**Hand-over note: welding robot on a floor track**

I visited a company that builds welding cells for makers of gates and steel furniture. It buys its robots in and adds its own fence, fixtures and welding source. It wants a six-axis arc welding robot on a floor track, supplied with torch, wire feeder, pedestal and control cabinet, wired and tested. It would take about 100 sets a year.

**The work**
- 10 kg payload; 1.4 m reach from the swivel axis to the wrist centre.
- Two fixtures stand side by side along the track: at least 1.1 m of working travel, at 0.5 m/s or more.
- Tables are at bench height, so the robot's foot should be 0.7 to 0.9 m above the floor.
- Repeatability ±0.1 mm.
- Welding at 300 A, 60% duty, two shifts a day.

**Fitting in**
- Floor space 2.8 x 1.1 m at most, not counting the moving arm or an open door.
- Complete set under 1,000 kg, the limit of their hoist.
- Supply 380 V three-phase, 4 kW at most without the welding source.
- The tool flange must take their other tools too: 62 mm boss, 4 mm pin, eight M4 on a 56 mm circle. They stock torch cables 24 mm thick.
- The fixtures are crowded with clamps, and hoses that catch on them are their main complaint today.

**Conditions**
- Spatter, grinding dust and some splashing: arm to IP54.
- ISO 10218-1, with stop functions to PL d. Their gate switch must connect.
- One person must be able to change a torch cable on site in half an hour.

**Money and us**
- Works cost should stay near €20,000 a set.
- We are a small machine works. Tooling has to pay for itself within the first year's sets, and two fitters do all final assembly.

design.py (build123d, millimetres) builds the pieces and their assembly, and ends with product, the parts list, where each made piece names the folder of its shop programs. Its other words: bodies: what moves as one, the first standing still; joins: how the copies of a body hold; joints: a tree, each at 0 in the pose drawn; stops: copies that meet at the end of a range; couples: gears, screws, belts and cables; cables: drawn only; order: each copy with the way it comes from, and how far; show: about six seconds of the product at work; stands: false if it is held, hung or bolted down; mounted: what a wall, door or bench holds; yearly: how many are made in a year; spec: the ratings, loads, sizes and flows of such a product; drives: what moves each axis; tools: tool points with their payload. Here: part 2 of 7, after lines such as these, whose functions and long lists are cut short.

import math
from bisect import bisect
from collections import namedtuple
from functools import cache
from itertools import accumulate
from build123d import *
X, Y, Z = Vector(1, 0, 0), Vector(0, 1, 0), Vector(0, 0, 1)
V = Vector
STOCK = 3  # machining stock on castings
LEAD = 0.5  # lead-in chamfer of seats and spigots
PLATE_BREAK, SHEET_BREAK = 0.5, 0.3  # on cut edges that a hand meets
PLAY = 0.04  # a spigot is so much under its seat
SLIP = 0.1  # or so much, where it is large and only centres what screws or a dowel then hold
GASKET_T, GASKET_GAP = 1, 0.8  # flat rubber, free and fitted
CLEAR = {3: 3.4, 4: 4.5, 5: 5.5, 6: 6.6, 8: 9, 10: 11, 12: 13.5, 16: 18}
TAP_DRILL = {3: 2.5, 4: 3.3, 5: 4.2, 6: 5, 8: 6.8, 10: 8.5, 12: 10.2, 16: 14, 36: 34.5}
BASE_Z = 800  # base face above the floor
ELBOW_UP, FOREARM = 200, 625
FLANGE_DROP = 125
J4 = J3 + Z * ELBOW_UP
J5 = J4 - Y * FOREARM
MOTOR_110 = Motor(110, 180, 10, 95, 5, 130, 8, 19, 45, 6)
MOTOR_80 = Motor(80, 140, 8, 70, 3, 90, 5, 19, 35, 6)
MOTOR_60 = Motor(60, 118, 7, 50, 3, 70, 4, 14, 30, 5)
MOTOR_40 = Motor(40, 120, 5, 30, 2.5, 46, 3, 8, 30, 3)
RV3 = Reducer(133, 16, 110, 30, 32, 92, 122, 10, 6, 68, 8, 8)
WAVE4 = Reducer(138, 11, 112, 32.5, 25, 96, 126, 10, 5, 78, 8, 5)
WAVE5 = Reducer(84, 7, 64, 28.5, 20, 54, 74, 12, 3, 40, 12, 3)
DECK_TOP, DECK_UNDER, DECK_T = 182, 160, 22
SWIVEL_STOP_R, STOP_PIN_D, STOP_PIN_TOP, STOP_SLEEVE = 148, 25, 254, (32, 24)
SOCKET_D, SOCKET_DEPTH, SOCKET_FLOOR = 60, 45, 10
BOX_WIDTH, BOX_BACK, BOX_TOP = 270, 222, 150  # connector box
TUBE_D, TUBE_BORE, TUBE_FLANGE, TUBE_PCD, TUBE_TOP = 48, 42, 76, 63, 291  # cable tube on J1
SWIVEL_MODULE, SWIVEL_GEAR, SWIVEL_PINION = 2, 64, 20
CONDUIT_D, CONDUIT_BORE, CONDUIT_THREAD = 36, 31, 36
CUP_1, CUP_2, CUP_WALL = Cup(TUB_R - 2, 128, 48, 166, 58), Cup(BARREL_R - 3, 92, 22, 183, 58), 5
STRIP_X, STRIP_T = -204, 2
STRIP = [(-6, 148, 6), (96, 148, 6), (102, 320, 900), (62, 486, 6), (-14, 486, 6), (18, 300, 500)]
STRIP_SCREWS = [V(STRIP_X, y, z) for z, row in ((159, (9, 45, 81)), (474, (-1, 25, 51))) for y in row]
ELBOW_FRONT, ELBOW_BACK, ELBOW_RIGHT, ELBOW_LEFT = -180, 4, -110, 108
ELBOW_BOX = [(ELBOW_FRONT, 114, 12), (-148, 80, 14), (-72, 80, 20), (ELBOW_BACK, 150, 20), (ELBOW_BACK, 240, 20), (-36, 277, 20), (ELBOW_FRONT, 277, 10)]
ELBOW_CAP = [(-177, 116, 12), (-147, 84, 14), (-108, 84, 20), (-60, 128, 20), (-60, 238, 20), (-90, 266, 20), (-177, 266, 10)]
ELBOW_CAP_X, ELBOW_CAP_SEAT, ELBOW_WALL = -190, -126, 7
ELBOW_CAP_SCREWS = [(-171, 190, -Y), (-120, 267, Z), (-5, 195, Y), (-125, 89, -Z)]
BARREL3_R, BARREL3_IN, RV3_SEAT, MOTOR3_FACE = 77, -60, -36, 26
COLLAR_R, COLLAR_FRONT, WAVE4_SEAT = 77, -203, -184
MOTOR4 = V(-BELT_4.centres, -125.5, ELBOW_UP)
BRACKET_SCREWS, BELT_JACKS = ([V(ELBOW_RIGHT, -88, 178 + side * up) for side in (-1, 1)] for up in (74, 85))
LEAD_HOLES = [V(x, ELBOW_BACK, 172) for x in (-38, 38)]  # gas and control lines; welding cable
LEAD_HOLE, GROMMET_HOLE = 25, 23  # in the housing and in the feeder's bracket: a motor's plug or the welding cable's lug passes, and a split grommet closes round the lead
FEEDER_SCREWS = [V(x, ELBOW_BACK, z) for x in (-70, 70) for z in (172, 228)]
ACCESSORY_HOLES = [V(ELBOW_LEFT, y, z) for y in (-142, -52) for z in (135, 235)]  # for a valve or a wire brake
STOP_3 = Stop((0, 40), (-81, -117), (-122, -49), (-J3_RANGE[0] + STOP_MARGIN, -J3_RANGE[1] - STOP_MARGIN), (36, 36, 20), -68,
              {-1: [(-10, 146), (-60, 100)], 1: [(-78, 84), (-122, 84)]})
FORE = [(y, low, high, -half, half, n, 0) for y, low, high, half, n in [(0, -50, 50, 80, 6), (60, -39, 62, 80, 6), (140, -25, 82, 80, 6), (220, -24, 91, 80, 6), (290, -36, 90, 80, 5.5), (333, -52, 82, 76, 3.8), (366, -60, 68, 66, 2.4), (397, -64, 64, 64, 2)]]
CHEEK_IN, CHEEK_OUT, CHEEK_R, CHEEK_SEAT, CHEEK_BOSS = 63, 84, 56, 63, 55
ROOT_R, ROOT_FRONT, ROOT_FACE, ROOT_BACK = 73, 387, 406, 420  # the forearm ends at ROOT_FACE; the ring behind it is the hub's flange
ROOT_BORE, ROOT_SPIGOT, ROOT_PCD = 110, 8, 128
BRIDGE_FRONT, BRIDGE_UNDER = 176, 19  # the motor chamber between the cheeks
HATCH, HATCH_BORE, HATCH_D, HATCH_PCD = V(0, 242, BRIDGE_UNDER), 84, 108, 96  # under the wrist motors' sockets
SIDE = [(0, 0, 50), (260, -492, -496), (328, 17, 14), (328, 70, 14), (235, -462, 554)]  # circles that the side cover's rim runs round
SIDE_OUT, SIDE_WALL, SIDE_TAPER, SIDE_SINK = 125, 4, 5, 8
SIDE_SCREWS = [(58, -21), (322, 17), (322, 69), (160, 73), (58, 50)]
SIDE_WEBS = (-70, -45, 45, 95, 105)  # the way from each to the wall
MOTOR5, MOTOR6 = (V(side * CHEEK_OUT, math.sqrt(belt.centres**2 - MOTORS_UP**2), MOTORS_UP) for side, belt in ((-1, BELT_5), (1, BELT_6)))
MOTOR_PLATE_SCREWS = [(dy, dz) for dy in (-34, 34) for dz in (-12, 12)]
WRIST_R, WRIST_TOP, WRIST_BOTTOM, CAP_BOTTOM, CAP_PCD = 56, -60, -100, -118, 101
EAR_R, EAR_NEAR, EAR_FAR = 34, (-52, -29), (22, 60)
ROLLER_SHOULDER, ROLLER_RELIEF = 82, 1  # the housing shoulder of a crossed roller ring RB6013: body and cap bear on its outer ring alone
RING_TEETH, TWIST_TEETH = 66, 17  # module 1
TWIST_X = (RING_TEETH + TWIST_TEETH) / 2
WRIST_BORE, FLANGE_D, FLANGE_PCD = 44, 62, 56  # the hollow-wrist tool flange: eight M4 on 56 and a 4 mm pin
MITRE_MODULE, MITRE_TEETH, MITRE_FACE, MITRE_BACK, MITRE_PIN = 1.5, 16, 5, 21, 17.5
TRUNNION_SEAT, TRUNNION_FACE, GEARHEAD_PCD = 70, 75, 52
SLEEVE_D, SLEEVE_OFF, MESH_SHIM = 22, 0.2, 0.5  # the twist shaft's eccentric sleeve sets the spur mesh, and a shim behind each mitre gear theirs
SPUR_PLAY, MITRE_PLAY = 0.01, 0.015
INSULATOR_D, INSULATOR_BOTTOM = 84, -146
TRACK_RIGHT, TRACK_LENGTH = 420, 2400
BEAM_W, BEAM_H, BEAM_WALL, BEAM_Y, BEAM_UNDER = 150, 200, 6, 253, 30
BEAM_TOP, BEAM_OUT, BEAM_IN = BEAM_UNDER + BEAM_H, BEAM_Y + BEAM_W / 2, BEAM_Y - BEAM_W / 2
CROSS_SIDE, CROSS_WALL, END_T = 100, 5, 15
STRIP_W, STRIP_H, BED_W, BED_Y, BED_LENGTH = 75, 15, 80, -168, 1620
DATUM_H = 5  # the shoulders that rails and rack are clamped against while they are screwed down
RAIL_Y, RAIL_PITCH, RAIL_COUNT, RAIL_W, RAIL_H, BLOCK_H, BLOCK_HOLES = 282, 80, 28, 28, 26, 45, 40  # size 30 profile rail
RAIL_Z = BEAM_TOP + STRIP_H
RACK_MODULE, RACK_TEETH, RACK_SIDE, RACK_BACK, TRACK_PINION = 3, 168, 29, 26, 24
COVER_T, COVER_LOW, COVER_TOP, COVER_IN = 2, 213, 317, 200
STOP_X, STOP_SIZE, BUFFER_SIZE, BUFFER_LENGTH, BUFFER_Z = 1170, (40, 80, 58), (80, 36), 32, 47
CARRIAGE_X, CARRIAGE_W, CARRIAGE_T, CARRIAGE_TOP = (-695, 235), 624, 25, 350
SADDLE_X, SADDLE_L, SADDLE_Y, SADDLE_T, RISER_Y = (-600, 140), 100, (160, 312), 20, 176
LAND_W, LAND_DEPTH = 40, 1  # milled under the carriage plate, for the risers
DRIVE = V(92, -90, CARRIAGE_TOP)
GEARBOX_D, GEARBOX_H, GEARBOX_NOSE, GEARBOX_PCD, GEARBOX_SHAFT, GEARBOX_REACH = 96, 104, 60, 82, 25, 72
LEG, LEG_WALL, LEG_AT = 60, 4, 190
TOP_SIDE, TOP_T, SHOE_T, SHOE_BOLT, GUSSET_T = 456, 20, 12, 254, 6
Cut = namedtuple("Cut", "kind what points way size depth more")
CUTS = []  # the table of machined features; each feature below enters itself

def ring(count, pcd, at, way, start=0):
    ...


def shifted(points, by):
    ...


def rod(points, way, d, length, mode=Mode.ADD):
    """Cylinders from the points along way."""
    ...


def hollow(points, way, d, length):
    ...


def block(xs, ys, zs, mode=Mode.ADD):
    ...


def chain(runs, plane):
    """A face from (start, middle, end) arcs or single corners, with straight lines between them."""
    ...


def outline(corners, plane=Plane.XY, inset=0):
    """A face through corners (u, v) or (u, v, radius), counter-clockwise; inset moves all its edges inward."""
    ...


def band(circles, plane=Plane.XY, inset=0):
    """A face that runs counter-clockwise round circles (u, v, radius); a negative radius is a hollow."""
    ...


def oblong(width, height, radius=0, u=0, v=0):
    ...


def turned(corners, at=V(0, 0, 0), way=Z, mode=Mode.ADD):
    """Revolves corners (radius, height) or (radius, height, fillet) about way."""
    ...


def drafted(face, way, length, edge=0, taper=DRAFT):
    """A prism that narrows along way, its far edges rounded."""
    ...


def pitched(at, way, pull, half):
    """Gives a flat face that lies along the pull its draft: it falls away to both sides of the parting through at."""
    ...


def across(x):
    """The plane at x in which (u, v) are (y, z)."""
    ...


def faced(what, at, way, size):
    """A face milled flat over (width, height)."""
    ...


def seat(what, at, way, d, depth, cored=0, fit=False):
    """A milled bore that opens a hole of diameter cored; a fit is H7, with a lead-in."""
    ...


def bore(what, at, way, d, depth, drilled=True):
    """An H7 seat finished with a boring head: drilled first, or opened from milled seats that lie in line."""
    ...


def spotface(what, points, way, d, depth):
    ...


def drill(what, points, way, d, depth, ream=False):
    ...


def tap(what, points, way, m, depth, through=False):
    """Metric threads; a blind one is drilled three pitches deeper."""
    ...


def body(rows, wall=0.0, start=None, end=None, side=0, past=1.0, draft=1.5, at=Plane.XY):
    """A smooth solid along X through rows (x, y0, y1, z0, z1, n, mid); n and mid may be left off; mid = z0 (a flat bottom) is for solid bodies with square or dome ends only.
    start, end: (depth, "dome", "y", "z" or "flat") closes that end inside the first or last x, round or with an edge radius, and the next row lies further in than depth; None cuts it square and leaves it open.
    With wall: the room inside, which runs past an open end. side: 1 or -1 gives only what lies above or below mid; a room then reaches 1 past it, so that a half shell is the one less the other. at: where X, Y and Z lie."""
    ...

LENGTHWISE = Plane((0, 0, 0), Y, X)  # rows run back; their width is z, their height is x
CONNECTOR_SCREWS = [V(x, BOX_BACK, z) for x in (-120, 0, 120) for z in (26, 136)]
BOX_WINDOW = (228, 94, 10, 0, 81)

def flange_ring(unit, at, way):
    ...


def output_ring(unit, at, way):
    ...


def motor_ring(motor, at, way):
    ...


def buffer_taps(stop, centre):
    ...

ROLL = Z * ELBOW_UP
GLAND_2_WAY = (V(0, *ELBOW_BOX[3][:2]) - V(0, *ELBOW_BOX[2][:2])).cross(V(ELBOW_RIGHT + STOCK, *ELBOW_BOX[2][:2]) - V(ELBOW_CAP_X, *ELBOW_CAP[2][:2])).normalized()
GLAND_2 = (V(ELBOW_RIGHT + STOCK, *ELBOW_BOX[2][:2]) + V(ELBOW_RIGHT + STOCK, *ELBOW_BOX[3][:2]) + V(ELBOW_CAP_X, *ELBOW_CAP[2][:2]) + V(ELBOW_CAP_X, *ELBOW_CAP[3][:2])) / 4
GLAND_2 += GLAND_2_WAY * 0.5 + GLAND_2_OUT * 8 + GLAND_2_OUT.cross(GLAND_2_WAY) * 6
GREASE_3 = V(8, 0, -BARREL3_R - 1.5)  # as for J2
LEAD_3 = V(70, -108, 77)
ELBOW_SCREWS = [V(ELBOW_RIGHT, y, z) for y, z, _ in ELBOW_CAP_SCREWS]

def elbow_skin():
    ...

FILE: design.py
@cache
def elbow_core():
    with BuildPart() as core:
        extrude(outline(ELBOW_BOX, across(ELBOW_RIGHT - 45), ELBOW_WALL - 1), ELBOW_LEFT - ELBOW_RIGHT + 45 - ELBOW_WALL, dir=X)
        rod(ROLL + Y * (WAVE4_SEAT - 1), Y, 2 * COLLAR_R - 8, 17, Mode.SUBTRACT)
        for xs, zs in (((-48, 90), (155, 236)), ((-85, -48), (155, 178)), ((-85, -48), (222, 236))):  # the back's pad, which leaves room for the J4 motor's end
            block(xs, (ELBOW_BACK - 12, ELBOW_BACK), zs, Mode.SUBTRACT)
        hollow(shifted(ELBOW_SCREWS, -X * 50), X, 17, 68)
        for p, wall in zip(BRACKET_SCREWS, (-1, 1)):
            extrude(outline(oblong(18, 40, 8, p.Y, p.Z + 11 * wall), across(ELBOW_RIGHT - 50)), 72, dir=X, mode=Mode.SUBTRACT)
        turned([(0, 150), (WAVE4.body / 2 - 3, 150), (WAVE4.body / 2 - 3, STOCK - WAVE4_SEAT), (WAVE4.od / 2 - 2, STOCK - WAVE4_SEAT), (WAVE4.od / 2 - 2, 45 - COLLAR_FRONT), (0, 45 - COLLAR_FRONT)], ROLL, -Y)
        rod(ROLL + Y * (ELBOW_BACK - 30), Y, 55, 70)
        turned([(0, BARREL3_IN - 45), (RV3.od / 2 - 2, BARREL3_IN - 45), (RV3.od / 2 - 2, RV3_SEAT - STOCK), (RV3.body / 2 - 3, RV3_SEAT - STOCK), (RV3.body / 2 - 3, RV3_SEAT + RV3.back - 1), (32, RV3_SEAT + RV3.back - 1), (32, MOTOR3_FACE + 45), (0, MOTOR3_FACE + 45)], way=X)
        extrude(outline([(-140, -20), (-80, -10, 6), (-66, 66, 8), (-128, 70, 6), (-190, 20)], across(-30)), 38, dir=X)  # pocket in the neck's front
        with BuildPart():  # and its hollow
            extrude(outline([(-57, 30), (58, 30), (39, 88, 30), (-24, 140), (-57, 140)], across(-39)), 54, dir=X)
            rod(X * -45, X, 2 * BARREL3_R - 4, 70, Mode.SUBTRACT)
    return core.part


def make_elbow_housing():
    with BuildPart() as elbow:
        add(elbow_skin())
        add(elbow_core(), mode=Mode.SUBTRACT)
        tap("accessory threads", ACCESSORY_HOLES, X, 8, ELBOW_WALL, through=True)  # they also take the fixture's screws
        faced("cover face", V(ELBOW_RIGHT, -88, 178), -X, (200, 210))
        tap("cover screws", ELBOW_SCREWS, -X, 5, 12)
        tap("motor bracket screws", BRACKET_SCREWS, -X, 6, 12)
        seat("J3 rim", X * (BARREL3_IN - STOCK), -X, 2 * BARREL3_R + 3, STOCK, RV3.od - 4)
        seat("J3 flange room", X * BARREL3_IN, -X, RV3.od + 2, RV3_SEAT - BARREL3_IN, RV3.body - 6)
        seat("J3 reducer seat", X * RV3_SEAT, -X, RV3.body, RV3.back + 2, 64, fit=True)
        seat("J3 motor pilot", X * (RV3_SEAT + RV3.back + 2), -X, MOTOR_80.pilot, MOTOR3_FACE + STOCK - RV3_SEAT - RV3.back - 2, 64, fit=True)
        tap("J3 reducer screws", flange_ring(RV3, X * RV3_SEAT, -X), -X, RV3.screw, 16)
        seat("J3 motor pad", X * (MOTOR3_FACE + STOCK), X, 112, STOCK, MOTOR_80.pilot)
        tap("J3 motor screws", motor_ring(MOTOR_80, X * MOTOR3_FACE, X), X, MOTOR_80.screw, 14)
        faced("collar", ROLL + Y * COLLAR_FRONT, -Y, (2 * COLLAR_R + 4, 2 * COLLAR_R + 4))
        seat("J4 flange room", ROLL + Y * COLLAR_FRONT, -Y, WAVE4.od + 2, WAVE4_SEAT - COLLAR_FRONT, WAVE4.body - 6)
        seat("J4 reducer seat", ROLL + Y * WAVE4_SEAT, -Y, WAVE4.body, WAVE4.back + 2, WAVE4.body - 6, fit=True)
        tap("J4 reducer screws", flange_ring(WAVE4, ROLL + Y * WAVE4_SEAT, -Y), -Y, WAVE4.screw, 10)
        drill("J3 motor lead", [LEAD_3], -Z, LEAD_HOLE, 12)
        drill("grease way", [GREASE_3], -Z, 5, BARREL3_R + 3.5 - MOTOR_80.pilot / 2)
        tap("grease plug", [GREASE_3], -Z, 8, 11)
        buffer_taps(STOP_3, V(0, 0, 0))
        faced("back", V(0, ELBOW_BACK, 198), Y, (230, 108))
        drill("lead holes", LEAD_HOLES, Y, LEAD_HOLE, 12)
        tap("feeder bracket screws", FEEDER_SCREWS, Y, 6, 12, through=True)
    return elbow.part


def screw_notch(y, z, out, width, x):
    return outline(oblong(width + 30 * abs(out.Y), width + 30 * abs(out.Z), width / 2 - 0.5, y + 15 * out.Y, z + 15 * out.Z), across(x))


@cache
def elbow_cover_skin():
    with BuildPart() as skin:
        shell = Solid.make_loft([outline(ELBOW_BOX, across(ELBOW_RIGHT + STOCK)).outer_wire(), outline(ELBOW_CAP, across(ELBOW_CAP_X)).outer_wire()], ruled=True)
        add(shell.fillet(7, shell.faces().sort_by(Axis.X)[0].edges()))
        for screw in ELBOW_CAP_SCREWS:
            add(drafted(screw_notch(*screw, 17, ELBOW_CAP_X - 1), X, ELBOW_CAP_SEAT - ELBOW_CAP_X - 1), mode=Mode.SUBTRACT)
    return skin.part


@cache
def elbow_cover_core():
    mouth = outline(ELBOW_BOX, across(ELBOW_RIGHT + STOCK), CUP_WALL)
    with BuildPart() as core:
        add(Solid.make_loft([mouth.outer_wire(), outline(ELBOW_CAP, across(ELBOW_CAP_X + CUP_WALL), CUP_WALL).outer_wire()], ruled=True))
        extrude(mouth, 30, dir=X)
        for screw in ELBOW_CAP_SCREWS:
            extrude(screw_notch(*screw, 26, ELBOW_CAP_X), 120, dir=X, mode=Mode.SUBTRACT)
    return core.part


def make_elbow_cover():
    with BuildPart() as cover:
        add(elbow_cover_skin())
        add(elbow_cover_core(), mode=Mode.SUBTRACT)
        faced("rim", V(ELBOW_RIGHT, -88, 178), X, (200, 210))
        heads = shifted(ELBOW_SCREWS, X * (ELBOW_CAP_SEAT - ELBOW_RIGHT))
        spotface("screw seats", shifted(heads, -X * 2), -X, 12, 2)
        drill("screw holes", ELBOW_SCREWS, X, CLEAR[5], ELBOW_RIGHT - ELBOW_CAP_SEAT)
        tap("gland", [GLAND_2], GLAND_2_WAY, CONDUIT_THREAD, 7, through=True)
    return cover.part


HUB_FRONT = ROOT_FACE - ROOT_SPIGOT
ROOT_SCREWS, ROOT_DOWEL = ring(8, ROOT_PCD, Y * ROOT_FACE, Y, 22.5), V(ROOT_PCD / 2, ROOT_FACE, 0)
KEY_HOLES = [p for p in output_ring(WAVE4, Y * BRIDGE_FRONT, -Y) if p.Z > BRIDGE_UNDER]  # a driver passes through the bridge to the hub's two upper screws
HATCH_SCREWS = ring(6, HATCH_PCD, HATCH, -Z)


def side_screws(side):
    return [V(side * CHEEK_OUT, y, z) for y, z in SIDE_SCREWS]


def plate_screws(motor):
    return [motor + V(0, dy, dz) for dy, dz in MOTOR_PLATE_SCREWS]


@cache
def forearm_skin():
    with BuildPart() as skin:
        add(body(FORE, at=LENGTHWISE))
        turned([(0, ROOT_FRONT - 6), (60, ROOT_FRONT - 6), (ROOT_R, ROOT_FRONT + 2, 5), (ROOT_R, ROOT_FACE + 5), (0, ROOT_FACE + 5)], way=Y)
        pitched(Y * (ROOT_FACE + 4), Y, X, 85)
        for side in (-1, 1):
            turned([(0, 40), (CHEEK_R + 1.5, 40), (CHEEK_R + 0.3, CHEEK_OUT + STOCK), (0, CHEEK_OUT + STOCK)], way=X * side)
            add(drafted(band(SIDE, across(side * 68), -1.5), X * side, CHEEK_OUT + STOCK - 68))
    return skin.part


@cache
def forearm_core():
    with BuildPart() as core:
        extrude(outline([(-CHEEK_IN, -90), (CHEEK_IN, -90), (CHEEK_IN, 262, 120), (26, 346, 25), (-26, 346, 25), (-CHEEK_IN, 262, 120)], Plane.XY.offset(-100)), 230)
        extrude(outline([(BRIDGE_FRONT, BRIDGE_UNDER, 8), (ROOT_BACK, BRIDGE_UNDER), (ROOT_BACK, 140), (BRIDGE_FRONT, 140)], across(-100)), 200, dir=X, mode=Mode.SUBTRACT)  # the bridge that holds the motors
        hollow(HATCH - Z * 2, Z, HATCH_D - 2, 4)
        rod(HATCH - Z * 4, Z, HATCH_BORE, 16)
        turned([(0, CHEEK_BOSS), (44, CHEEK_BOSS, 2), (47, CHEEK_IN + 1), (0, CHEEK_IN + 1)], way=-X, mode=Mode.SUBTRACT)
        rod(X * -130, X, WAVE5.body - 6, 260)
        turned([(0, 300), (44, 300), (50, 350), (ROOT_BORE / 2 - 3, ROOT_FRONT), (ROOT_BORE / 2 - 3, ROOT_FACE + 45), (0, ROOT_FACE + 45)], way=Y)
        block((-56, 56), (290, 338), (BRIDGE_UNDER, 70), Mode.SUBTRACT)
        extrude(outline(oblong(144, 52, 8, 0, 51), Plane.XZ.offset(-BRIDGE_FRONT - 7)), 122, dir=Y)  # motor chamber
        extrude(outline(oblong(96, 44, 8, 0, 47), Plane.XZ.offset(-300)), 30, dir=Y)
        extrude(outline(oblong(46, 22, 10, 0, 37), Plane.XZ.offset(-300)), 60, dir=Y)  # passes the leads with their plugs
        for motor, way in ((MOTOR5, -X), (MOTOR6, X)):
            extrude(outline(oblong(50, 44, 4, motor.Y, motor.Z), across(way.X * 60)), 70, dir=way)
            add(drafted(band([(82, 17, 24), (152, 36, 24)], across(way.X * 130)), -way, 130 - CHEEK_IN - 8, 4))  # lightening pocket
    return core.part


def make_forearm():
    with BuildPart() as forearm:
        add(forearm_skin())
        add(forearm_core(), mode=Mode.SUBTRACT)
        for side, motor, inner, outer in ((-1, MOTOR5, CHEEK_BOSS, CHEEK_SEAT), (1, MOTOR6, CHEEK_IN, TRUNNION_SEAT)):
            way = X * side
            faced("cover land", V(side * CHEEK_OUT, 145, 18), way, (420, 160))
            seat("flange room", way * CHEEK_OUT, way, WAVE5.od + 2, CHEEK_OUT - outer, WAVE5.body - 6)
            floor = way * outer
            seat("J5 bore", floor, way, WAVE5.body - 0.5, 14, WAVE5.body - 6, fit=True)
            tap("flange screws", flange_ring(WAVE5, floor, way)[:: 1 + (side > 0)], way, 3, outer - inner, through=True)
            tap("cover screws", side_screws(side), way, 4, 9)
            tap("motor plate screws", plate_screws(motor), way, 4, 8)
        bore("both J5 seats in line", X * TRUNNION_SEAT, X, WAVE5.body, TRUNNION_SEAT + CHEEK_SEAT + 1, drilled=False)
        faced("root", Y * ROOT_FACE, Y, (2 * ROOT_R + 4, 2 * ROOT_R + 4))
        seat("hub seat", Y * ROOT_FACE, Y, ROOT_BORE, ROOT_SPIGOT + 1, ROOT_BORE - 6, fit=True)
        tap("hub screws", ROOT_SCREWS, Y, 6, 14)
        drill("hub dowel", [ROOT_DOWEL], Y, 6, 9, ream=True)
        seat("hatch land", HATCH - Z * 2, -Z, HATCH_D + 2, 2, HATCH_BORE)
        tap("hatch screws", HATCH_SCREWS, -Z, 4, 6, through=True)
        tap("key holes", KEY_HOLES, -Y, 10, 7, through=True)
    return forearm.part


@cache
def side_cover_skin(side):
    """The right-hand (-1) or left-hand cover, about the wrist centre."""
    return drafted(band(SIDE, across(side * (CHEEK_OUT - STOCK))), X * side, SIDE_OUT - CHEEK_OUT + STOCK, 6, SIDE_TAPER)


@cache
def side_cover_core(side):
    mouth = band(SIDE, across(side * (CHEEK_OUT - STOCK)), SIDE_WALL)
    with BuildPart() as core:
        add(drafted(mouth, X * side, SIDE_OUT - CHEEK_OUT + STOCK - SIDE_WALL, 3, SIDE_TAPER))
        extrude(mouth, 25, dir=X * -side)
        for p, turn in zip(side_screws(side), SIDE_WEBS):  # screw bosses, each tied to the wall
            web = V(14, 0).rotate(Axis.Z, turn)
            extrude(band([(p.Y, p.Z, 7), (p.Y + web.X, p.Z + web.Y, 7.5)], across(side * 50)), 80, dir=X * side, mode=Mode.SUBTRACT)
    return core.part


def side_cover(side):
    with BuildPart() as cover:
        add(side_cover_skin(side))
        add(side_cover_core(side), mode=Mode.SUBTRACT)
        way = X * side
        faced("rim", V(side * CHEEK_OUT, 145, 18), -way, (420, 160))
        drill("screw holes", side_screws(side), -way, CLEAR[4], SIDE_OUT - CHEEK_OUT - SIDE_SINK)
        spotface("screw seats", shifted(side_screws(side), way * (SIDE_OUT - CHEEK_OUT)), way, 8, SIDE_SINK)
    return cover.part


def make_right_cover():
    return side_cover(-1)


def make_left_cover():
    return side_cover(1)


WAVE5_OUT = WAVE5.ahead - WAVE5.flange - CHEEK_SEAT
CAP_SCREWS = ring(12, CAP_PCD, Z * WRIST_BOTTOM, -Z)[1:]  # none where the pinion lies
ROLLER_TOP = WRIST_BOTTOM + 16
SLEEVE_AT, SLEEVE_TOP = V(TWIST_X, SLEEVE_OFF, 0), ROLLER_TOP + 56
SPACER_SCREW = SLEEVE_AT + V(0, SLEEVE_D / 2 + 10, SLEEVE_TOP - 20)  # locks the sleeve as it is set
WRIST_GREASE = {side: [V(TWIST_X, side * EAR_R, 0), V(0, side * WRIST_R, ROLLER_TOP + 8)] for side in (-1, 1)}  # fill and vent, of the mitre room and of the spur room; their plugs go in with thread sealant


@cache
def wrist_skin():
    with BuildPart() as skin:
        turned([(0, WRIST_BOTTOM - 5), (WRIST_R, WRIST_BOTTOM - 5), (WRIST_R, WRIST_TOP - 2, 5), (0, WRIST_TOP + 2)])
        pitched(Z * (WRIST_BOTTOM - STOCK), -Z, Y, 60)
        for x0, x1, outer, side in ((EAR_NEAR[0] - STOCK, EAR_NEAR[1] + 2, EAR_NEAR[0] - STOCK, -1), (EAR_FAR[0], EAR_FAR[1] + STOCK, EAR_FAR[1] + STOCK, 1)):
            with BuildPart():
                rod(X * x0, X, 2 * EAR_R, x1 - x0)
                pitched(X * outer, X * side, Y, 40)
        extrude(outline([(-52, 0, 40), (-46, -22, 4), (-30, -29, 4), (-30, 29, 4), (-46, 22, 4)], Plane.XY.offset(WRIST_TOP - 6)), 60)
        extrude(outline([(23, -30, 4), (51, -19, 4), (57.5, 0, 30), (51, 19, 4), (23, 30, 4)], Plane.XY.offset(WRIST_TOP - 10)), 64)
    return skin.part


@cache
def wrist_core():
    with BuildPart() as core:  # also forms the faces between the ears
        block((EAR_NEAR[1] - 2, EAR_FAR[0] + 2), (-70, 70), (WRIST_TOP + 2, 60))
        add(wrist_skin(), mode=Mode.SUBTRACT)
        turned([(0, WRIST_BOTTOM - 35), (42, WRIST_BOTTOM - 35), (42, ROLLER_TOP - STOCK, 2), (33, ROLLER_TOP - STOCK), (33, WRIST_TOP - 11, 2), (20, WRIST_TOP - 11), (20, 0), (0, 0)])
        rod(V(0, 0, 0), X, 41, 95)
    return core.part


def make_wrist_body():
    with BuildPart() as wrist:
        add(wrist_skin())
        add(wrist_core(), mode=Mode.SUBTRACT)
        faced("cap face", Z * WRIST_BOTTOM, -Z, (2 * WRIST_R + 4, 2 * WRIST_R + 4))
        seat("crossed roller seat", Z * WRIST_BOTTOM, -Z, 90, ROLLER_TOP - WRIST_BOTTOM, 60, fit=True)
        seat("gear room", Z * ROLLER_TOP, -Z, 72, 16, 40)
        seat("inner ring relief", Z * ROLLER_TOP, -Z, ROLLER_SHOULDER, ROLLER_RELIEF, 72)
        seat("seal seat", Z * (ROLLER_TOP + 16), -Z, 58, 4, 40, fit=True)
        seat("cable bore", Z * (ROLLER_TOP + 20), -Z, 52, 6, 40)
        seat("pinion room", SLEEVE_AT + Z * WRIST_BOTTOM, -Z, SLEEVE_D + 0.5, 32)
        bore("sleeve seat", SLEEVE_AT + Z * (ROLLER_TOP + 16), -Z, SLEEVE_D, 40 + MESH_SHIM)
        spotface("spacer screw's flat", [SPACER_SCREW + Y * 4], Y, 10, 5)  # the drill starts square on the slanted leg
        tap("spacer screw", [SPACER_SCREW - Y], Y, 5, 10, through=True)
        for side, (mitre, spur) in WRIST_GREASE.items():
            tap("mitre grease", [mitre], Y * side, 5, 11, through=True)
            drill("spur grease", [spur], Y * side, TAP_DRILL[5], 21)
            tap("spur grease", [spur], Y * side, 5, 9)
        drill("pinion shaft", [SLEEVE_AT + Z * SLEEVE_TOP], -Z, 18, 10)
        tap("cap screws", CAP_SCREWS, -Z, 4, 9)
        faced("far ear", X * EAR_FAR[1], X, (2 * EAR_R + 4, 2 * EAR_R + 4))
        seat("J5 bearing seat", X * EAR_FAR[1], X, 52.03, 7.5, 41, fit=True)  # the bearing finds its own depth, and is bonded there
        seat("mitre room", X * (EAR_FAR[1] - 7.5), X, 47, EAR_FAR[1] - 7.5 - EAR_FAR[0], 41, fit=True)
        seat("screw land", X * (EAR_NEAR[1] + 2), X, 46.5, 2)
        faced("near ear", X * EAR_NEAR[0], -X, (2 * EAR_R + 4, 2 * EAR_R + 4))
        seat("output seat", X * EAR_NEAR[0], -X, WAVE5.output, WAVE5_OUT - EAR_NEAR[0], fit=True)
        drill("output screws", output_ring(WAVE5, X * WAVE5_OUT, -X), -X, CLEAR[3], EAR_NEAR[1] + 2 - WAVE5_OUT)
    return wrist.part


# ---------------------------------------------------------------- turned and hobbed pieces
# Each profile is (radius, height), counter-clockwise.


def gear_teeth(module, teeth, z, thin):
    """Involute teeth of 20 degrees at height z, the first on +x, each thinned by thin."""
    pitch = module * teeth / 2
    base, tip, root = pitch * math.cos(math.radians(20)), pitch + module, pitch - 1.25 * module
    involute = lambda r: math.sqrt((r / base) ** 2 - 1) - math.acos(base / r)
    half = lambda r: (math.pi / 2 * module - thin) / (2 * pitch) + involute(pitch) - involute(max(r, base))
    low, runs = max(base, root), []
    for k in range(teeth):
        spot = lambda r, side: V(r * math.cos(k * math.tau / teeth + side * half(r)), r * math.sin(k * math.tau / teeth + side * half(r)))
        radii = (low, low + 0.45 * (tip - low), tip)
        runs += [[spot(root, -1)], [spot(r, -1) for r in radii], [spot(r, 1) for r in radii[::-1]], [spot(root, 1)]]
    return chain(runs, Plane.XY.offset(z))


def keyed_bore(d, key, z0, z1):
    hollow(Z * z0, Z, d, z1 - z0)
    block((0, d / 2 + 0.45 * key), (-key / 2, key / 2), (z0, z1), Mode.SUBTRACT)


def toothed(profile, module, teeth, z0, z1, thin=None):
    turned(profile)
    extrude(Face(Wire.make_circle(module * teeth, Plane.XY.offset(z0)), [gear_teeth(module, teeth, z0, thin or BACKLASH * module).outer_wire()]), z1 - z0, dir=Z, mode=Mode.SUBTRACT)


def pinion_profile(module, teeth, bore, hub, width, length):
    """Hub at z = 0, teeth at the far end."""
    tip = module * (teeth + 2) / 2
    return [(bore / 2 + LEAD, 0), (hub / 2 - 1, 0), (hub / 2, 1), (hub / 2, length - width), (tip, length - width), (tip, length), (bore / 2 + LEAD, length), (bore / 2, length - LEAD), (bore / 2, LEAD)]


BACKLASH = 0.05  # times the module
Pinion = namedtuple("Pinion", "module teeth bore hub width length key")
SWIVEL_DRIVER = Pinion(SWIVEL_MODULE, SWIVEL_PINION, MOTOR_110.shaft, 34, 17, 37, MOTOR_110.key)
TRACK_DRIVER = Pinion(RACK_MODULE, TRACK_PINION, GEARBOX_SHAFT, 50, 28, 47, 8)


def pinion(p):
    with BuildPart() as part:
        toothed(pinion_profile(*p[:6]), p.module, p.teeth, p.length - p.width, p.length)
        keyed_bore(p.bore, p.key, 0, p.length)
        tap("set screw", [V(p.hub / 2, 0, 10)], X, 5, (p.hub - p.bore) / 2 - 0.45 * p.key, through=True)
    return part.part


def make_swivel_pinion():
    return pinion(SWIVEL_DRIVER)


def make_track_pinion():
    return pinion(TRACK_DRIVER)


CENTRE_D, CENTRE_BORE, CENTRE_PCD, GEAR_WIDTH = 72, 52, 62, 16  # the J1 reducer's hollow input
GEAR_TIP = SWIVEL_MODULE * (SWIVEL_GEAR + 2) / 2
SWIVEL_GEAR_PROFILE = [(CENTRE_D / 2 + LEAD, -2), (GEAR_TIP, -2), (GEAR_TIP, GEAR_WIDTH - 2), (CENTRE_BORE / 2, GEAR_WIDTH - 2), (CENTRE_BORE / 2, 0), (CENTRE_D / 2, 0), (CENTRE_D / 2, LEAD - 2)]


def make_swivel_gear():
    with BuildPart() as gear:
        toothed(SWIVEL_GEAR_PROFILE, SWIVEL_MODULE, SWIVEL_GEAR, -2, GEAR_WIDTH - 2)
        drill("screw holes", ring(6, CENTRE_PCD, Z * (GEAR_WIDTH - 2), Z), Z, CLEAR[5], GEAR_WIDTH - 2)
    return gear.part


TUBE_LENGTH = TUBE_TOP - DECK_UNDER
TUBE_PROFILE = [(TUBE_BORE / 2 + 1, -6), (TUBE_FLANGE / 2, -6), (TUBE_FLANGE / 2, 0), (TUBE_D / 2, 0), (TUBE_D / 2, TUBE_LENGTH - 3), (TUBE_D / 2 - 1, TUBE_LENGTH), (TUBE_BORE / 2 + 1, TUBE_LENGTH), (TUBE_BORE / 2, TUBE_LENGTH - 1), (TUBE_BORE / 2, -5)]


def make_cable_tube():
    with BuildPart() as tube:
        turned(TUBE_PROFILE)
        drill("screw holes", ring(4, TUBE_PCD, Z * -6, -Z), -Z, CLEAR[5], 6)
    return tube.part


STOP_PIN_R, STOP_PIN_OUT = (STOP_PIN_D - PLAY) / 2, STOP_PIN_TOP - DECK_TOP
STOP_PIN_PROFILE = [(0, -SOCKET_DEPTH), (STOP_PIN_R - 1, -SOCKET_DEPTH), (STOP_PIN_R, 1 - SOCKET_DEPTH), (STOP_PIN_R, STOP_PIN_OUT - 1), (STOP_PIN_R - 1, STOP_PIN_OUT), (0, STOP_PIN_OUT)]


def make_stop_pin():
    with BuildPart() as pin:  # plain and soft, so that it bends without a notch to crack from
        turned(STOP_PIN_PROFILE)
    return pin.part


LINER_D, LINER_BORE, LINER_LENGTH = 48, 44, 104
HUB_LENGTH = J4.Y + WAVE4_SEAT - WAVE4.ahead - J5.Y - HUB_FRONT  # from the reducer's output forward
HUB_R, HUB_FACE = (ROOT_BORE - SLIP) / 2, HUB_LENGTH - ROOT_SPIGOT
HUB_BACK, HUB_SINK = HUB_FACE + ROOT_FACE - ROOT_BACK, 6.5
HUB_PROFILE = [(WAVE4.output / 2 + LEAD, HUB_BACK), (ROOT_R - 1, HUB_BACK), (ROOT_R, HUB_BACK + 1), (ROOT_R, HUB_FACE - LEAD), (ROOT_R - LEAD, HUB_FACE), (HUB_R, HUB_FACE), (HUB_R, HUB_LENGTH - 1), (HUB_R - 1, HUB_LENGTH),
               (LINER_D / 2 + LEAD, HUB_LENGTH), (LINER_D / 2, HUB_LENGTH - LEAD), (LINER_D / 2, 0), (WAVE4.output / 2, 0), (WAVE4.output / 2, HUB_BACK + LEAD)]
LINER_PROFILE = [(LINER_BORE / 2 + 1, -LINER_LENGTH), (LINER_D / 2 - LEAD, -LINER_LENGTH), ((LINER_D - SLIP) / 2, 2 - LINER_LENGTH), ((LINER_D - SLIP) / 2, 0), (33, 0), (33, 4), (LINER_BORE / 2 + 2, 4), (LINER_BORE / 2, 2), (LINER_BORE / 2, 1 - LINER_LENGTH)]
LINER_SCREWS = ring(3, 58, Z * 4, Z, 30)
# The wrist's leads pass J4 between the liner and a guide tube, which both turn with the forearm, and the torch cable inside the guide. Behind the liner they are tied to the guide
# and lie round it in a loose coil of 2.25 turns, which winds to 2.8 and unwinds to 1.7 as J4 turns; its outer end is clamped in the elbow.
GUIDE_D, GUIDE_BORE, GUIDE_LENGTH, GUIDE_EAR = 33, 29, 151, 4
GUIDE_SCREWS = ring(3, 58, Z * 4, Z, 90)[1:]
WRIST_LEAD_D, WRIST_LEAD_R, WRIST_LEAD_TURNS = 5, 19.2, (114, 98, 82, 66)  # where they lie round the guide


def make_roll_hub():
    with BuildPart() as hub:  # piloted, dowelled and screwed face to face, to the forearm and to the reducer; only its rim is seen
        turned(HUB_PROFILE)
        mouths = output_ring(WAVE4, Z * HUB_LENGTH, Z)
        spotface("screw seats", mouths, Z, 10, HUB_SINK)
        drill("screw holes", shifted(mouths, Z * -HUB_SINK), Z, CLEAR[5], HUB_LENGTH - HUB_SINK)
        tap("liner screws", shifted(LINER_SCREWS + GUIDE_SCREWS, Z * (HUB_LENGTH - 4)), Z, 3, 10)
        mouths = ring(8, ROOT_PCD, Z * HUB_BACK, -Z, 22.5)
        spotface("forearm screw seats", mouths, -Z, 11, HUB_SINK)
        drill("forearm screws", shifted(mouths, Z * HUB_SINK), -Z, CLEAR[6], HUB_FACE - HUB_BACK - HUB_SINK)
        drill("forearm dowel", [V(ROOT_PCD / 2, 0, HUB_BACK)], -Z, 6, HUB_FACE - HUB_BACK, ream=True)
        drill("reducer dowel", [X * WAVE4.out_pcd / 2], -Z, 5, HUB_LENGTH, ream=True)
    return hub.part


def make_roll_liner():
    with BuildPart() as liner:
        turned(LINER_PROFILE)
        drill("screw holes", LINER_SCREWS + GUIDE_SCREWS, Z, CLEAR[3], 4)
    return liner.part


def make_lead_guide():
    r, bore, front = GUIDE_D / 2, GUIDE_BORE / 2, 4 + GUIDE_EAR
    with BuildPart() as guide:  # drawn as it lies in the liner
        rod(Z * -GUIDE_LENGTH, Z, GUIDE_D, GUIDE_LENGTH + front)
        with Locations(Rot(0, 0, 30)), PolarLocations(0, 3):  # three ribs centre it; the leads lie between the upper two
            add(Solid.extrude(outline([(r - 1, 6 - LINER_LENGTH), (LINER_BORE / 2 - 0.3, 12 - LINER_LENGTH), (LINER_BORE / 2 - 0.3, 0), (r - 1, 4)], Plane.XZ.offset(1.5)), Y * 3))
        for p in GUIDE_SCREWS:
            extrude(band([(0, 0, 12), (p.X, p.Y, 5)], Plane.XY.offset(p.Z)), GUIDE_EAR, dir=Z)
        hollow(GUIDE_SCREWS, Z, CLEAR[3], GUIDE_EAR)
        turned([(0, -GUIDE_LENGTH), (bore + 1, -GUIDE_LENGTH), (bore, 4 - GUIDE_LENGTH), (bore, front - 4), (bore + 1, front), (0, front)], mode=Mode.SUBTRACT)
    return guide.part


def make_lead_tie():
    leads = [(*tuple(V(WRIST_LEAD_R).rotate(Axis.Z, turn))[:2], WRIST_LEAD_D / 2) for turn in WRIST_LEAD_TURNS[::-1]]
    with BuildPart() as tie:  # round the guide and the leads
        extrude(band([(0, 0, GUIDE_D / 2), *leads], inset=-1.2), 3.6, dir=Z)
        block((-3, 3), (-GUIDE_D / 2 - 5, -GUIDE_D / 2), (-1, 4.6))
        extrude(band([(0, 0, GUIDE_D / 2), *leads]), 5, both=True, mode=Mode.SUBTRACT)
    return tie.part


TRUNNION_T = TRUNNION_FACE - TRUNNION_SEAT
TRUNNION_PROFILE = [(15.5, -TRUNNION_T), (WAVE5.od / 2, -TRUNNION_T), (WAVE5.od / 2, 0), ((WAVE5.body - PLAY) / 2, 0), ((WAVE5.body - PLAY) / 2, 6.5), (WAVE5.body / 2 - LEAD, 7), (22, 7), (22, 10), (19.985, 10), (19.985, 16.5), (19.5, 17), (15, 17), (15, LEAD - TRUNNION_T)]


def make_trunnion():
    with BuildPart() as trunnion:  # carries the wrist's ball bearing and the J6 gearhead
        turned(TRUNNION_PROFILE)
        drill("flange screws", ring(6, WAVE5.pcd, Z * -TRUNNION_T, -Z, 15), -Z, CLEAR[3], TRUNNION_T)
        tap("gearhead screws", ring(4, GEARHEAD_PCD, Z * -TRUNNION_T, -Z, 45), -Z, 4, TRUNNION_T + 7, through=True)
    return trunnion.part


GEAR_LOW, GEAR_HIGH = ROLLER_TOP + 2, ROLLER_TOP + 14  # the J6 spur pair, below the wrist centre
TWIST_R, MITRE_SEAT, TWIST_END = 5, 7.99 / 2, -9.5
TWIST_BORE, TWIST_WIDTH, TWIST_PITCH = 19, 5, 0.75  # ball bearing 6800, two at each end of the sleeve; the lock nut is M10 x 0.75
SLEEVE_LOW, SLEEVE_IN, SLEEVE_OUT = GEAR_HIGH + 0.5, GEAR_HIGH + 2 + 2 * TWIST_WIDTH, SLEEVE_TOP - 2 * TWIST_WIDTH
TWIST_PROFILE = [(0, GEAR_LOW), (TWIST_TEETH / 2 + 1, GEAR_LOW), (TWIST_TEETH / 2 + 1, GEAR_HIGH), (6.2, GEAR_HIGH), (6.2, GEAR_HIGH + 2), (TWIST_R, GEAR_HIGH + 2), (TWIST_R, -MITRE_BACK - LEAD), (TWIST_R - LEAD, -MITRE_BACK),
                 (MITRE_SEAT, -MITRE_BACK), (MITRE_SEAT, TWIST_END - LEAD), (MITRE_SEAT - LEAD, TWIST_END), (0, TWIST_END)]
SPACER_PROFILE = [(TWIST_R + 0.05, SLEEVE_IN), (6.5, SLEEVE_IN), (6.5, SLEEVE_OUT), (TWIST_R + 0.05, SLEEVE_OUT)]
SLEEVE_R, SLEEVE_SEAT = (SLEEVE_D - 0.02) / 2, TWIST_BORE / 2
SLEEVE_INSIDE = [(SLEEVE_SEAT + 0.3, SLEEVE_TOP), (SLEEVE_SEAT, SLEEVE_TOP - 0.3), (SLEEVE_SEAT, SLEEVE_OUT), (SLEEVE_SEAT - 1, SLEEVE_OUT), (SLEEVE_SEAT - 1, SLEEVE_IN), (SLEEVE_SEAT, SLEEVE_IN), (SLEEVE_SEAT, SLEEVE_LOW + 0.3), (SLEEVE_SEAT + 0.3, SLEEVE_LOW)]
RING_END = ROLLER_TOP - 10
RING_NOSE = RING_END + 0.2  # short of the flange, so that their screws clamp the bearing's inner ring
CAP_FACE = WRIST_BOTTOM - GASKET_GAP  # the cap's spigot clamps the outer ring, and sets the gasket's squeeze

RING_PROFILE = [(WRIST_BORE / 2, RING_NOSE), (29.5, RING_NOSE), (30, RING_NOSE + LEAD), (30, ROLLER_TOP), (31.5, ROLLER_TOP), (31.5, GEAR_LOW), (RING_TEETH / 2 + 1, GEAR_LOW), (RING_TEETH / 2 + 1, GEAR_HIGH), (25, GEAR_HIGH), (25, WRIST_TOP - 2), (24.5, WRIST_TOP - 1), (WRIST_BORE / 2 + 1, WRIST_TOP - 1), (WRIST_BORE / 2, WRIST_TOP - 2)]
BOSS_R = (FLANGE_D - 0.02) / 2
FLANGE_PROFILE = [(WRIST_BORE / 2 + LEAD, -FLANGE_DROP), (BOSS_R - 0.3, -FLANGE_DROP), (BOSS_R, 0.3 - FLANGE_DROP), (BOSS_R, WRIST_BOTTOM), (34, WRIST_BOTTOM), (34, ROLLER_TOP - 13), (30, ROLLER_TOP - 13), (30, RING_END - LEAD), (29.5, RING_END), (WRIST_BORE / 2, RING_END), (WRIST_BORE / 2, LEAD - FLANGE_DROP)]
CAP_PROFILE = [(32, CAP_BOTTOM), (WRIST_R - 5, CAP_BOTTOM), (WRIST_R - 2, CAP_BOTTOM + 3), (WRIST_R - 2, CAP_BOTTOM + 9), (WRIST_R, CAP_BOTTOM + 9), (WRIST_R, CAP_FACE), (45 - SLIP / 2, CAP_FACE), (45 - SLIP / 2, WRIST_BOTTOM + 2.5), (44.5, WRIST_BOTTOM + 3), (ROLLER_SHOULDER / 2, WRIST_BOTTOM + 3), (39, WRIST_BOTTOM + 1), (39, CAP_BOTTOM + 5), (32, CAP_BOTTOM + 5)]
TORCH_PILOT = 30
INSULATOR_PROFILE = [(TORCH_PILOT / 2 + LEAD, INSULATOR_BOTTOM), (INSULATOR_D / 2 - 2, INSULATOR_BOTTOM), (INSULATOR_D / 2, INSULATOR_BOTTOM + 2), (INSULATOR_D / 2, 3 - FLANGE_DROP), (FLANGE_D / 2 + LEAD, 3 - FLANGE_DROP), (FLANGE_D / 2 + 0.02, 2.5 - FLANGE_DROP), (FLANGE_D / 2 + 0.02, -FLANGE_DROP), (23.7, -FLANGE_DROP), (23.7, -FLANGE_DROP - 2), (TORCH_PILOT / 2, -FLANGE_DROP - 2), (TORCH_PILOT / 2, INSULATOR_BOTTOM + LEAD)]
FLANGE_LINER_PROFILE = [(19, -FLANGE_DROP - 2), (23.5, -FLANGE_DROP - 2), (23.5, -FLANGE_DROP), (WRIST_BORE / 2 - SLIP, -FLANGE_DROP), (WRIST_BORE / 2 - SLIP, WRIST_TOP), (20.5, WRIST_TOP), (19, WRIST_TOP - 3)]
FLANGE_SCREWS = [p for k, p in enumerate(ring(8, 52, Z * -FLANGE_DROP, -Z, 22.5)) if k % 4]
TOOL_SCREWS = ring(8, FLANGE_PCD, Z * -FLANGE_DROP, -Z)
TOOL_PIN = ring(1, FLANGE_PCD, Z * -FLANGE_DROP, -Z, 22.5)
TORCH_SCREWS = ring(4, FLANGE_PCD, Z * INSULATOR_BOTTOM, -Z, 67.5)
TORCH_PIN = ring(1, FLANGE_PCD, Z * INSULATOR_BOTTOM, -Z, 202.5)


def make_twist_shaft():
    with BuildPart() as shaft:
        toothed(TWIST_PROFILE, 1, TWIST_TEETH, GEAR_LOW, GEAR_HIGH, SPUR_PLAY / 2)
        drill("cross pin", [V(MITRE_SEAT, 0, -MITRE_PIN)], X, 3, 2 * MITRE_SEAT, ream=True)
    return shaft.part


def make_twist_sleeve():
    with BuildPart() as sleeve:  # a sixth of a turn each way moves the pinion 0.17 into or out of mesh
        rod(V(0, SLEEVE_OFF, SLEEVE_LOW), Z, 2 * SLEEVE_R, SLEEVE_TOP - SLEEVE_LOW)
        turned([(0, SLEEVE_TOP), (0, SLEEVE_LOW), *SLEEVE_INSIDE[::-1]], mode=Mode.SUBTRACT)
        spotface("key notches", ring(4, 2 * SLEEVE_SEAT + 1, Z * SLEEVE_LOW, -Z), -Z, 4, 1.2)
    return sleeve.part


def make_bearing_spacer():
    with BuildPart() as spacer:  # its length is fitted so that the nut preloads the bearings
        turned(SPACER_PROFILE)
    return spacer.part


def make_ring_gear():
    with BuildPart() as gear:
        toothed(RING_PROFILE, 1, RING_TEETH, GEAR_LOW, GEAR_HIGH, SPUR_PLAY / 2)
        tap("flange screws", shifted(FLANGE_SCREWS, Z * (FLANGE_DROP + RING_NOSE)), -Z, 3, 8)
    return gear.part


def make_tool_flange():
    with BuildPart() as flange:
        turned(FLANGE_PROFILE)
        spotface("screw seats", FLANGE_SCREWS, -Z, 6, 12)
        drill("screw holes", shifted(FLANGE_SCREWS, Z * 12), -Z, CLEAR[3], FLANGE_DROP + RING_END - 12)
        tap("tool threads", TOOL_SCREWS, -Z, 4, 8)
        drill("pin hole", TOOL_PIN, -Z, 4, 6, ream=True)
    return flange.part


def make_flange_liner():
    with BuildPart() as liner:  # keeps the torch cable off the steel; the insulator holds its collar
        turned(FLANGE_LINER_PROFILE)
    return liner.part


def make_wrist_cap():
    with BuildPart() as cap:
        turned(CAP_PROFILE)
        spotface("screw notches", shifted(CAP_SCREWS, Z * (CAP_BOTTOM - WRIST_BOTTOM)), -Z, 10, 8)
        drill("screw holes", shifted(CAP_SCREWS, Z * -10), -Z, CLEAR[4], 10)
    return cap.part


def make_torch_insulator():
    thick = -FLANGE_DROP - INSULATOR_BOTTOM
    with BuildPart() as insulator:  # keeps the welding current out of the wrist's bearings
        turned(INSULATOR_PROFILE)
        spotface("screw seats", shifted(TOOL_SCREWS, Z * -thick), -Z, 8, thick - 10)
        drill("screw holes", shifted(TOOL_SCREWS, Z * -10), -Z, CLEAR[4], 10)
        drill("pin hole", shifted(TOOL_PIN, Z * -thick), -Z, 4, thick, ream=True)
        drill("torch pin", TORCH_PIN, -Z, 4, 7, ream=True)
        tap("inserts", TORCH_SCREWS, -Z, 8, 10)
    return insulator.part


# ---------------------------------------------------------------- sheet and plate


def plate(corners, t, plane=Plane.XY):
    extrude(outline(corners, plane), t, dir=plane.z_dir)


def cutout(corners, t, plane=Plane.XY):
    extrude(outline(corners, plane), t, dir=plane.z_dir, mode=Mode.SUBTRACT)


def folded(path, t, plane, length):
    """Sheet bent along path, which is its outer face, turning left; the inner radius is t."""
    spots = [V(*p) for p in path]
    lefts = [Z.cross(b - a).normalized() for a, b in zip(spots, spots[1:])]
    inner = [spots[0] + lefts[0] * t, *(p + (a + b) * (t / (1 + a.dot(b))) for p, a, b in zip(spots[1:], lefts, lefts[1:])), spots[-1] + lefts[-1] * t]
    corners = lambda points, r: [(p.X, p.Y, r)[: 3 if 0 < k < len(points) - 1 else 2] for k, p in enumerate(points)]
    plate(corners(spots, 2 * t) + corners(inner, t)[::-1], length, plane)


def break_edges(t, size):
    """Chamfers both sides of the outline of a plate or a bent sheet, t thick."""
    CUTS.append(Cut("break", "edges", [], None, size, t, None))
    through = lambda edge: abs(edge.length - t) < 1e-6
    chamfer([edge for face in faces() if any(map(through, face.edges())) for edge in face.edges() if not through(edge)], size)


def slot(at, length, width, plane, t):
    extrude(band([(at[0] - length / 2, at[1], width / 2), (at[0] + length / 2, at[1], width / 2)], plane), t, dir=plane.z_dir, mode=Mode.SUBTRACT)


def make_arm_strip():
    with BuildPart() as strip:
        plate(STRIP, STRIP_T, across(STRIP_X - STRIP_T))
        break_edges(STRIP_T, SHEET_BREAK)
        hollow(STRIP_SCREWS, -X, CLEAR[5], STRIP_T)
    return strip.part


PANEL_T, PANEL_Y, PANEL = 4, BOX_BACK + GASKET_GAP, (260, 126, 6, 0, 81)
PLUGS = [V(x, PANEL_Y + PANEL_T, 81) for x in (-54, -4)]  # power and encoder connectors
PLUG_PITCH = (103, 83)  # between the screws of the housings, sizes 16B and 10B
PLUG_SCREWS = [p + V(dx, 0, dz) for p, pitch in zip(PLUGS, PLUG_PITCH) for dx, dz in oblong(32, pitch)]
USER_SOCKET, GAS_PORT, WELD_SOCKET = (V(x, PANEL_Y + PANEL_T, z) for x, z in ((48, 62), (48, 102), (-95, 81)))
BATTERY_AT, BATTERY_HOLES = V(48, PANEL_Y, 81), (44, 68)
BATTERY_POSTS = [BATTERY_AT + V(x, 0, z) for x, z in oblong(*BATTERY_HOLES)]


def make_connector_plate():
    with BuildPart() as panel:
        face = Plane.XZ.offset(-PANEL_Y - PANEL_T)
        plate(oblong(*PANEL), PANEL_T, face)
        hollow(shifted(CONNECTOR_SCREWS, Y * GASKET_GAP), Y, CLEAR[5], PANEL_T)
        for p, pitch in zip(PLUGS, PLUG_PITCH):
            cutout(oblong(35, pitch - 17, 3, p.X, p.Z), PANEL_T, face)
        hollow([USER_SOCKET, GAS_PORT], -Y, 16.2, PANEL_T)
        hollow(WELD_SOCKET, -Y, 24.2, PANEL_T)
        hollow(BATTERY_POSTS, Y, CLEAR[3], PANEL_T)
        tap("connector screws", PLUG_SCREWS, Y, 4, PANEL_T, through=True)
    return panel.part


BRACKET_T, FEEDER_T, CHAIN_T = 4, 5, 8
SHIM = 6  # slotted packs under the J4 motor's bracket: without them the belt is 12 slack; the jack screws tension it, and the packs are slid in
ROLL_BRACKET_X = ELBOW_RIGHT - SHIM - BRACKET_T
ROLL_POST, ROLL_POST_LENGTH = V(ELBOW_RIGHT - SHIM, -87, 148), 70  # carries the clamp of the wrist's leads


def make_roll_motor_bracket():
    with BuildPart() as bracket:
        folded([(ROLL_BRACKET_X, -76), (ROLL_BRACKET_X, MOTOR4.Y - BRACKET_T), (MOTOR4.X + 34, MOTOR4.Y - BRACKET_T)], BRACKET_T, Plane.XY.offset(ELBOW_UP - 34), 68)
        plate(oblong(22, 180, 5, -87, 178), BRACKET_T, across(ROLL_BRACKET_X))
        hollow([*shifted(BRACKET_SCREWS, -X * SHIM), ROLL_POST], -X, CLEAR[6], BRACKET_T)
        hollow(MOTOR4, -Y, MOTOR_60.pilot + 2, BRACKET_T)
        tap("motor screws", motor_ring(MOTOR_60, MOTOR4, Y), Y, MOTOR_60.screw, BRACKET_T, through=True)
        tap("jack screws", shifted(BELT_JACKS, -X * (SHIM + BRACKET_T)), -X, 4, BRACKET_T, through=True)
    return bracket.part


FEEDER_X, FEEDER_Y, FEEDER_Z = (-90, 60), (120, 285), (100, 254)
FEEDER_STUD = V(45, 84, ELBOW_UP)  # takes the welding cable
HANGER_XS, HANGER_YS = (-70, 40), (132, 192)
FEEDER_HANGERS = [V(x, y, FEEDER_Z[1]) for x in HANGER_XS for y in HANGER_YS]
FEEDER_SLIDE = 80  # its screws slackened, the feeder slides back so far and still hangs; the torch cable's plug needs 62 to come out of the elbow


def make_feeder_bracket():
    with BuildPart() as bracket:
        folded([(FEEDER_Y[1], FEEDER_Z[1] + FEEDER_T), (ELBOW_BACK, FEEDER_Z[1] + FEEDER_T), (ELBOW_BACK, 154)], FEEDER_T, across(-88), 176)
        hollow(FEEDER_SCREWS, Y, CLEAR[6], FEEDER_T)
        hollow(ROLL + Y * ELBOW_BACK, Y, 50, FEEDER_T)
        hollow(LEAD_HOLES, Y, GROMMET_HOLE, FEEDER_T)
        for x in HANGER_XS:
            extrude(band([(x, y, CLEAR[6] / 2) for y in (HANGER_YS[0], HANGER_YS[1] + FEEDER_SLIDE)], Plane.XY.offset(FEEDER_Z[1])), FEEDER_T, dir=Z, mode=Mode.SUBTRACT)
    return bracket.part


def make_wrist_motor_plate():
    with BuildPart() as part:  # its slots tension the belt
        plate(oblong(86, 42, 4), BRACKET_T)
        hollow(V(0, 0, 0), Z, MOTOR_40.pilot + 0.3, BRACKET_T)
        for spot in MOTOR_PLATE_SCREWS:
            slot(spot, 4, CLEAR[4], Plane.XY, BRACKET_T)
        tap("motor screws", motor_ring(MOTOR_40, Z * BRACKET_T, Z), Z, MOTOR_40.screw, BRACKET_T, through=True)
    return part.part


def make_hatch():
    with BuildPart() as hatch:
        rod(V(0, 0, 0), Z, HATCH_D, COVER_T)
        hollow(shifted(HATCH_SCREWS, -HATCH), Z, CLEAR[4], COVER_T)
    return hatch.part


# ---------------------------------------------------------------- gaskets, each from z = 0 up


def gasket(outside, inside, lugs, screws, m):
    """A rim with lugs (faces) round its screws."""
    with BuildPart() as part:
        extrude(outside, GASKET_T, dir=Z)
        extrude(inside, GASKET_T, dir=Z, mode=Mode.SUBTRACT)
        for lug in lugs:
            extrude(lug, GASKET_T, dir=Z)
        extrude(outside, GASKET_T, dir=Z, mode=Mode.INTERSECT)
        hollow(screws, Z, CLEAR[m], GASKET_T)
    return part.part


def disc(d, centre=V(0, 0, 0)):
    return Face(Wire.make_circle(d / 2, Plane(centre)))


def cup_gasket(cup):
    screws = ring(4, cup.pcd, V(0, 0, 0), Z)
    return gasket(disc(2 * cup.r + 1), disc(2 * (cup.r - CUP_WALL)), [disc(16, p) for p in screws], screws, 6)


def make_swivel_gasket():
    return cup_gasket(CUP_1)


def make_shoulder_gasket():
    return cup_gasket(CUP_2)


def make_elbow_gasket():
    screws = [V(y, z) for y, z, _ in ELBOW_CAP_SCREWS]
    return gasket(outline(ELBOW_BOX), outline(ELBOW_BOX, inset=6), [disc(15, p) for p in screws], screws, 5)


def make_side_gasket():
    screws = [V(*p) for p in SIDE_SCREWS]
    lugs = [band([(p.X, p.Y, 6), (*tuple(p + V(14, 0).rotate(Axis.Z, turn))[:2], 6.5)]) for p, turn in zip(screws, SIDE_WEBS)]
    return gasket(band(SIDE), band(SIDE, inset=SIDE_WALL + 0.5), lugs, screws, 4)


def make_cap_gasket():
    return gasket(disc(2 * WRIST_R), disc(90.4), [], [V(p.X, p.Y) for p in CAP_SCREWS], 4)


def make_hatch_gasket():
    return gasket(disc(HATCH_D), disc(HATCH_BORE), [], shifted(HATCH_SCREWS, -HATCH), 4)


def make_panel_gasket():
    return gasket(outline(oblong(*PANEL)), outline(oblong(*BOX_WINDOW)), [], [V(p.X, p.Z) for p in CONNECTOR_SCREWS], 5)


# ---------------------------------------------------------------- track and pedestal

Bar = namedtuple("Bar", "width height length wall")  # sawn along x, about its middle
BEAM = Bar(BEAM_W, BEAM_H, TRACK_LENGTH, BEAM_WALL)
CROSS = Bar(CROSS_SIDE, CROSS_SIDE, 2 * BEAM_IN, CROSS_WALL)
RAIL_STRIP = Bar(STRIP_W, STRIP_H + DATUM_H, TRACK_LENGTH - 10, 0)
RACK_BED = Bar(BED_W, STRIP_H + DATUM_H, BED_LENGTH, 0)
SEAT_Z = (STRIP_H - DATUM_H) / 2  # above the middle of either bar
STOP = Bar(STOP_SIZE[1], STOP_SIZE[2], STOP_SIZE[0], 0)
SADDLE = Bar(SADDLE_L, SADDLE_T, SADDLE_Y[1] - SADDLE_Y[0], 0)
SADDLE_TOP = RAIL_Z + BLOCK_H + SADDLE_T
RISER = Bar(30, CARRIAGE_TOP - CARRIAGE_T + LAND_DEPTH - SADDLE_TOP, SADDLE_L, 0)
JACK = Bar(20, 20, 60, 0)
TRAY_ARM = Bar(30, 20, 200, 0)
PEDESTAL_LEG = Bar(LEG, LEG, BASE_Z - TOP_T - CARRIAGE_TOP - SHOE_T, LEG_WALL)
PEDESTAL_RAIL = Bar(LEG, LEG, 2 * LEG_AT - LEG, LEG_WALL)
RAIL_XS = [(k - (RAIL_COUNT - 1) / 2) * RAIL_PITCH for k in range(RAIL_COUNT)]
COVER_XS = [(k - 2.5) * 460 for k in range(6)]
RACK_STEP = math.pi * RACK_MODULE
RACK = V(DRIVE.X - 60 * RACK_STEP, DRIVE.Y - RACK_MODULE * TRACK_PINION / 2, RAIL_Z)  # the middle of its pitch line
RACK_HOLES = [V(k * 125, 12 - RACK_BACK, 0) for k in range(-6, 7)]
RACK_COVER_Y, RACK_COVER_TOP = (-190, -163, -118), RAIL_Z + RACK_SIDE + 6  # its foot, its upright and its lip, which stands 5 beyond the teeth
RACK_COVER_SCREWS = [V(RACK.X + k * 380, -180, RAIL_Z + DATUM_H) for k in range(-2, 3)]
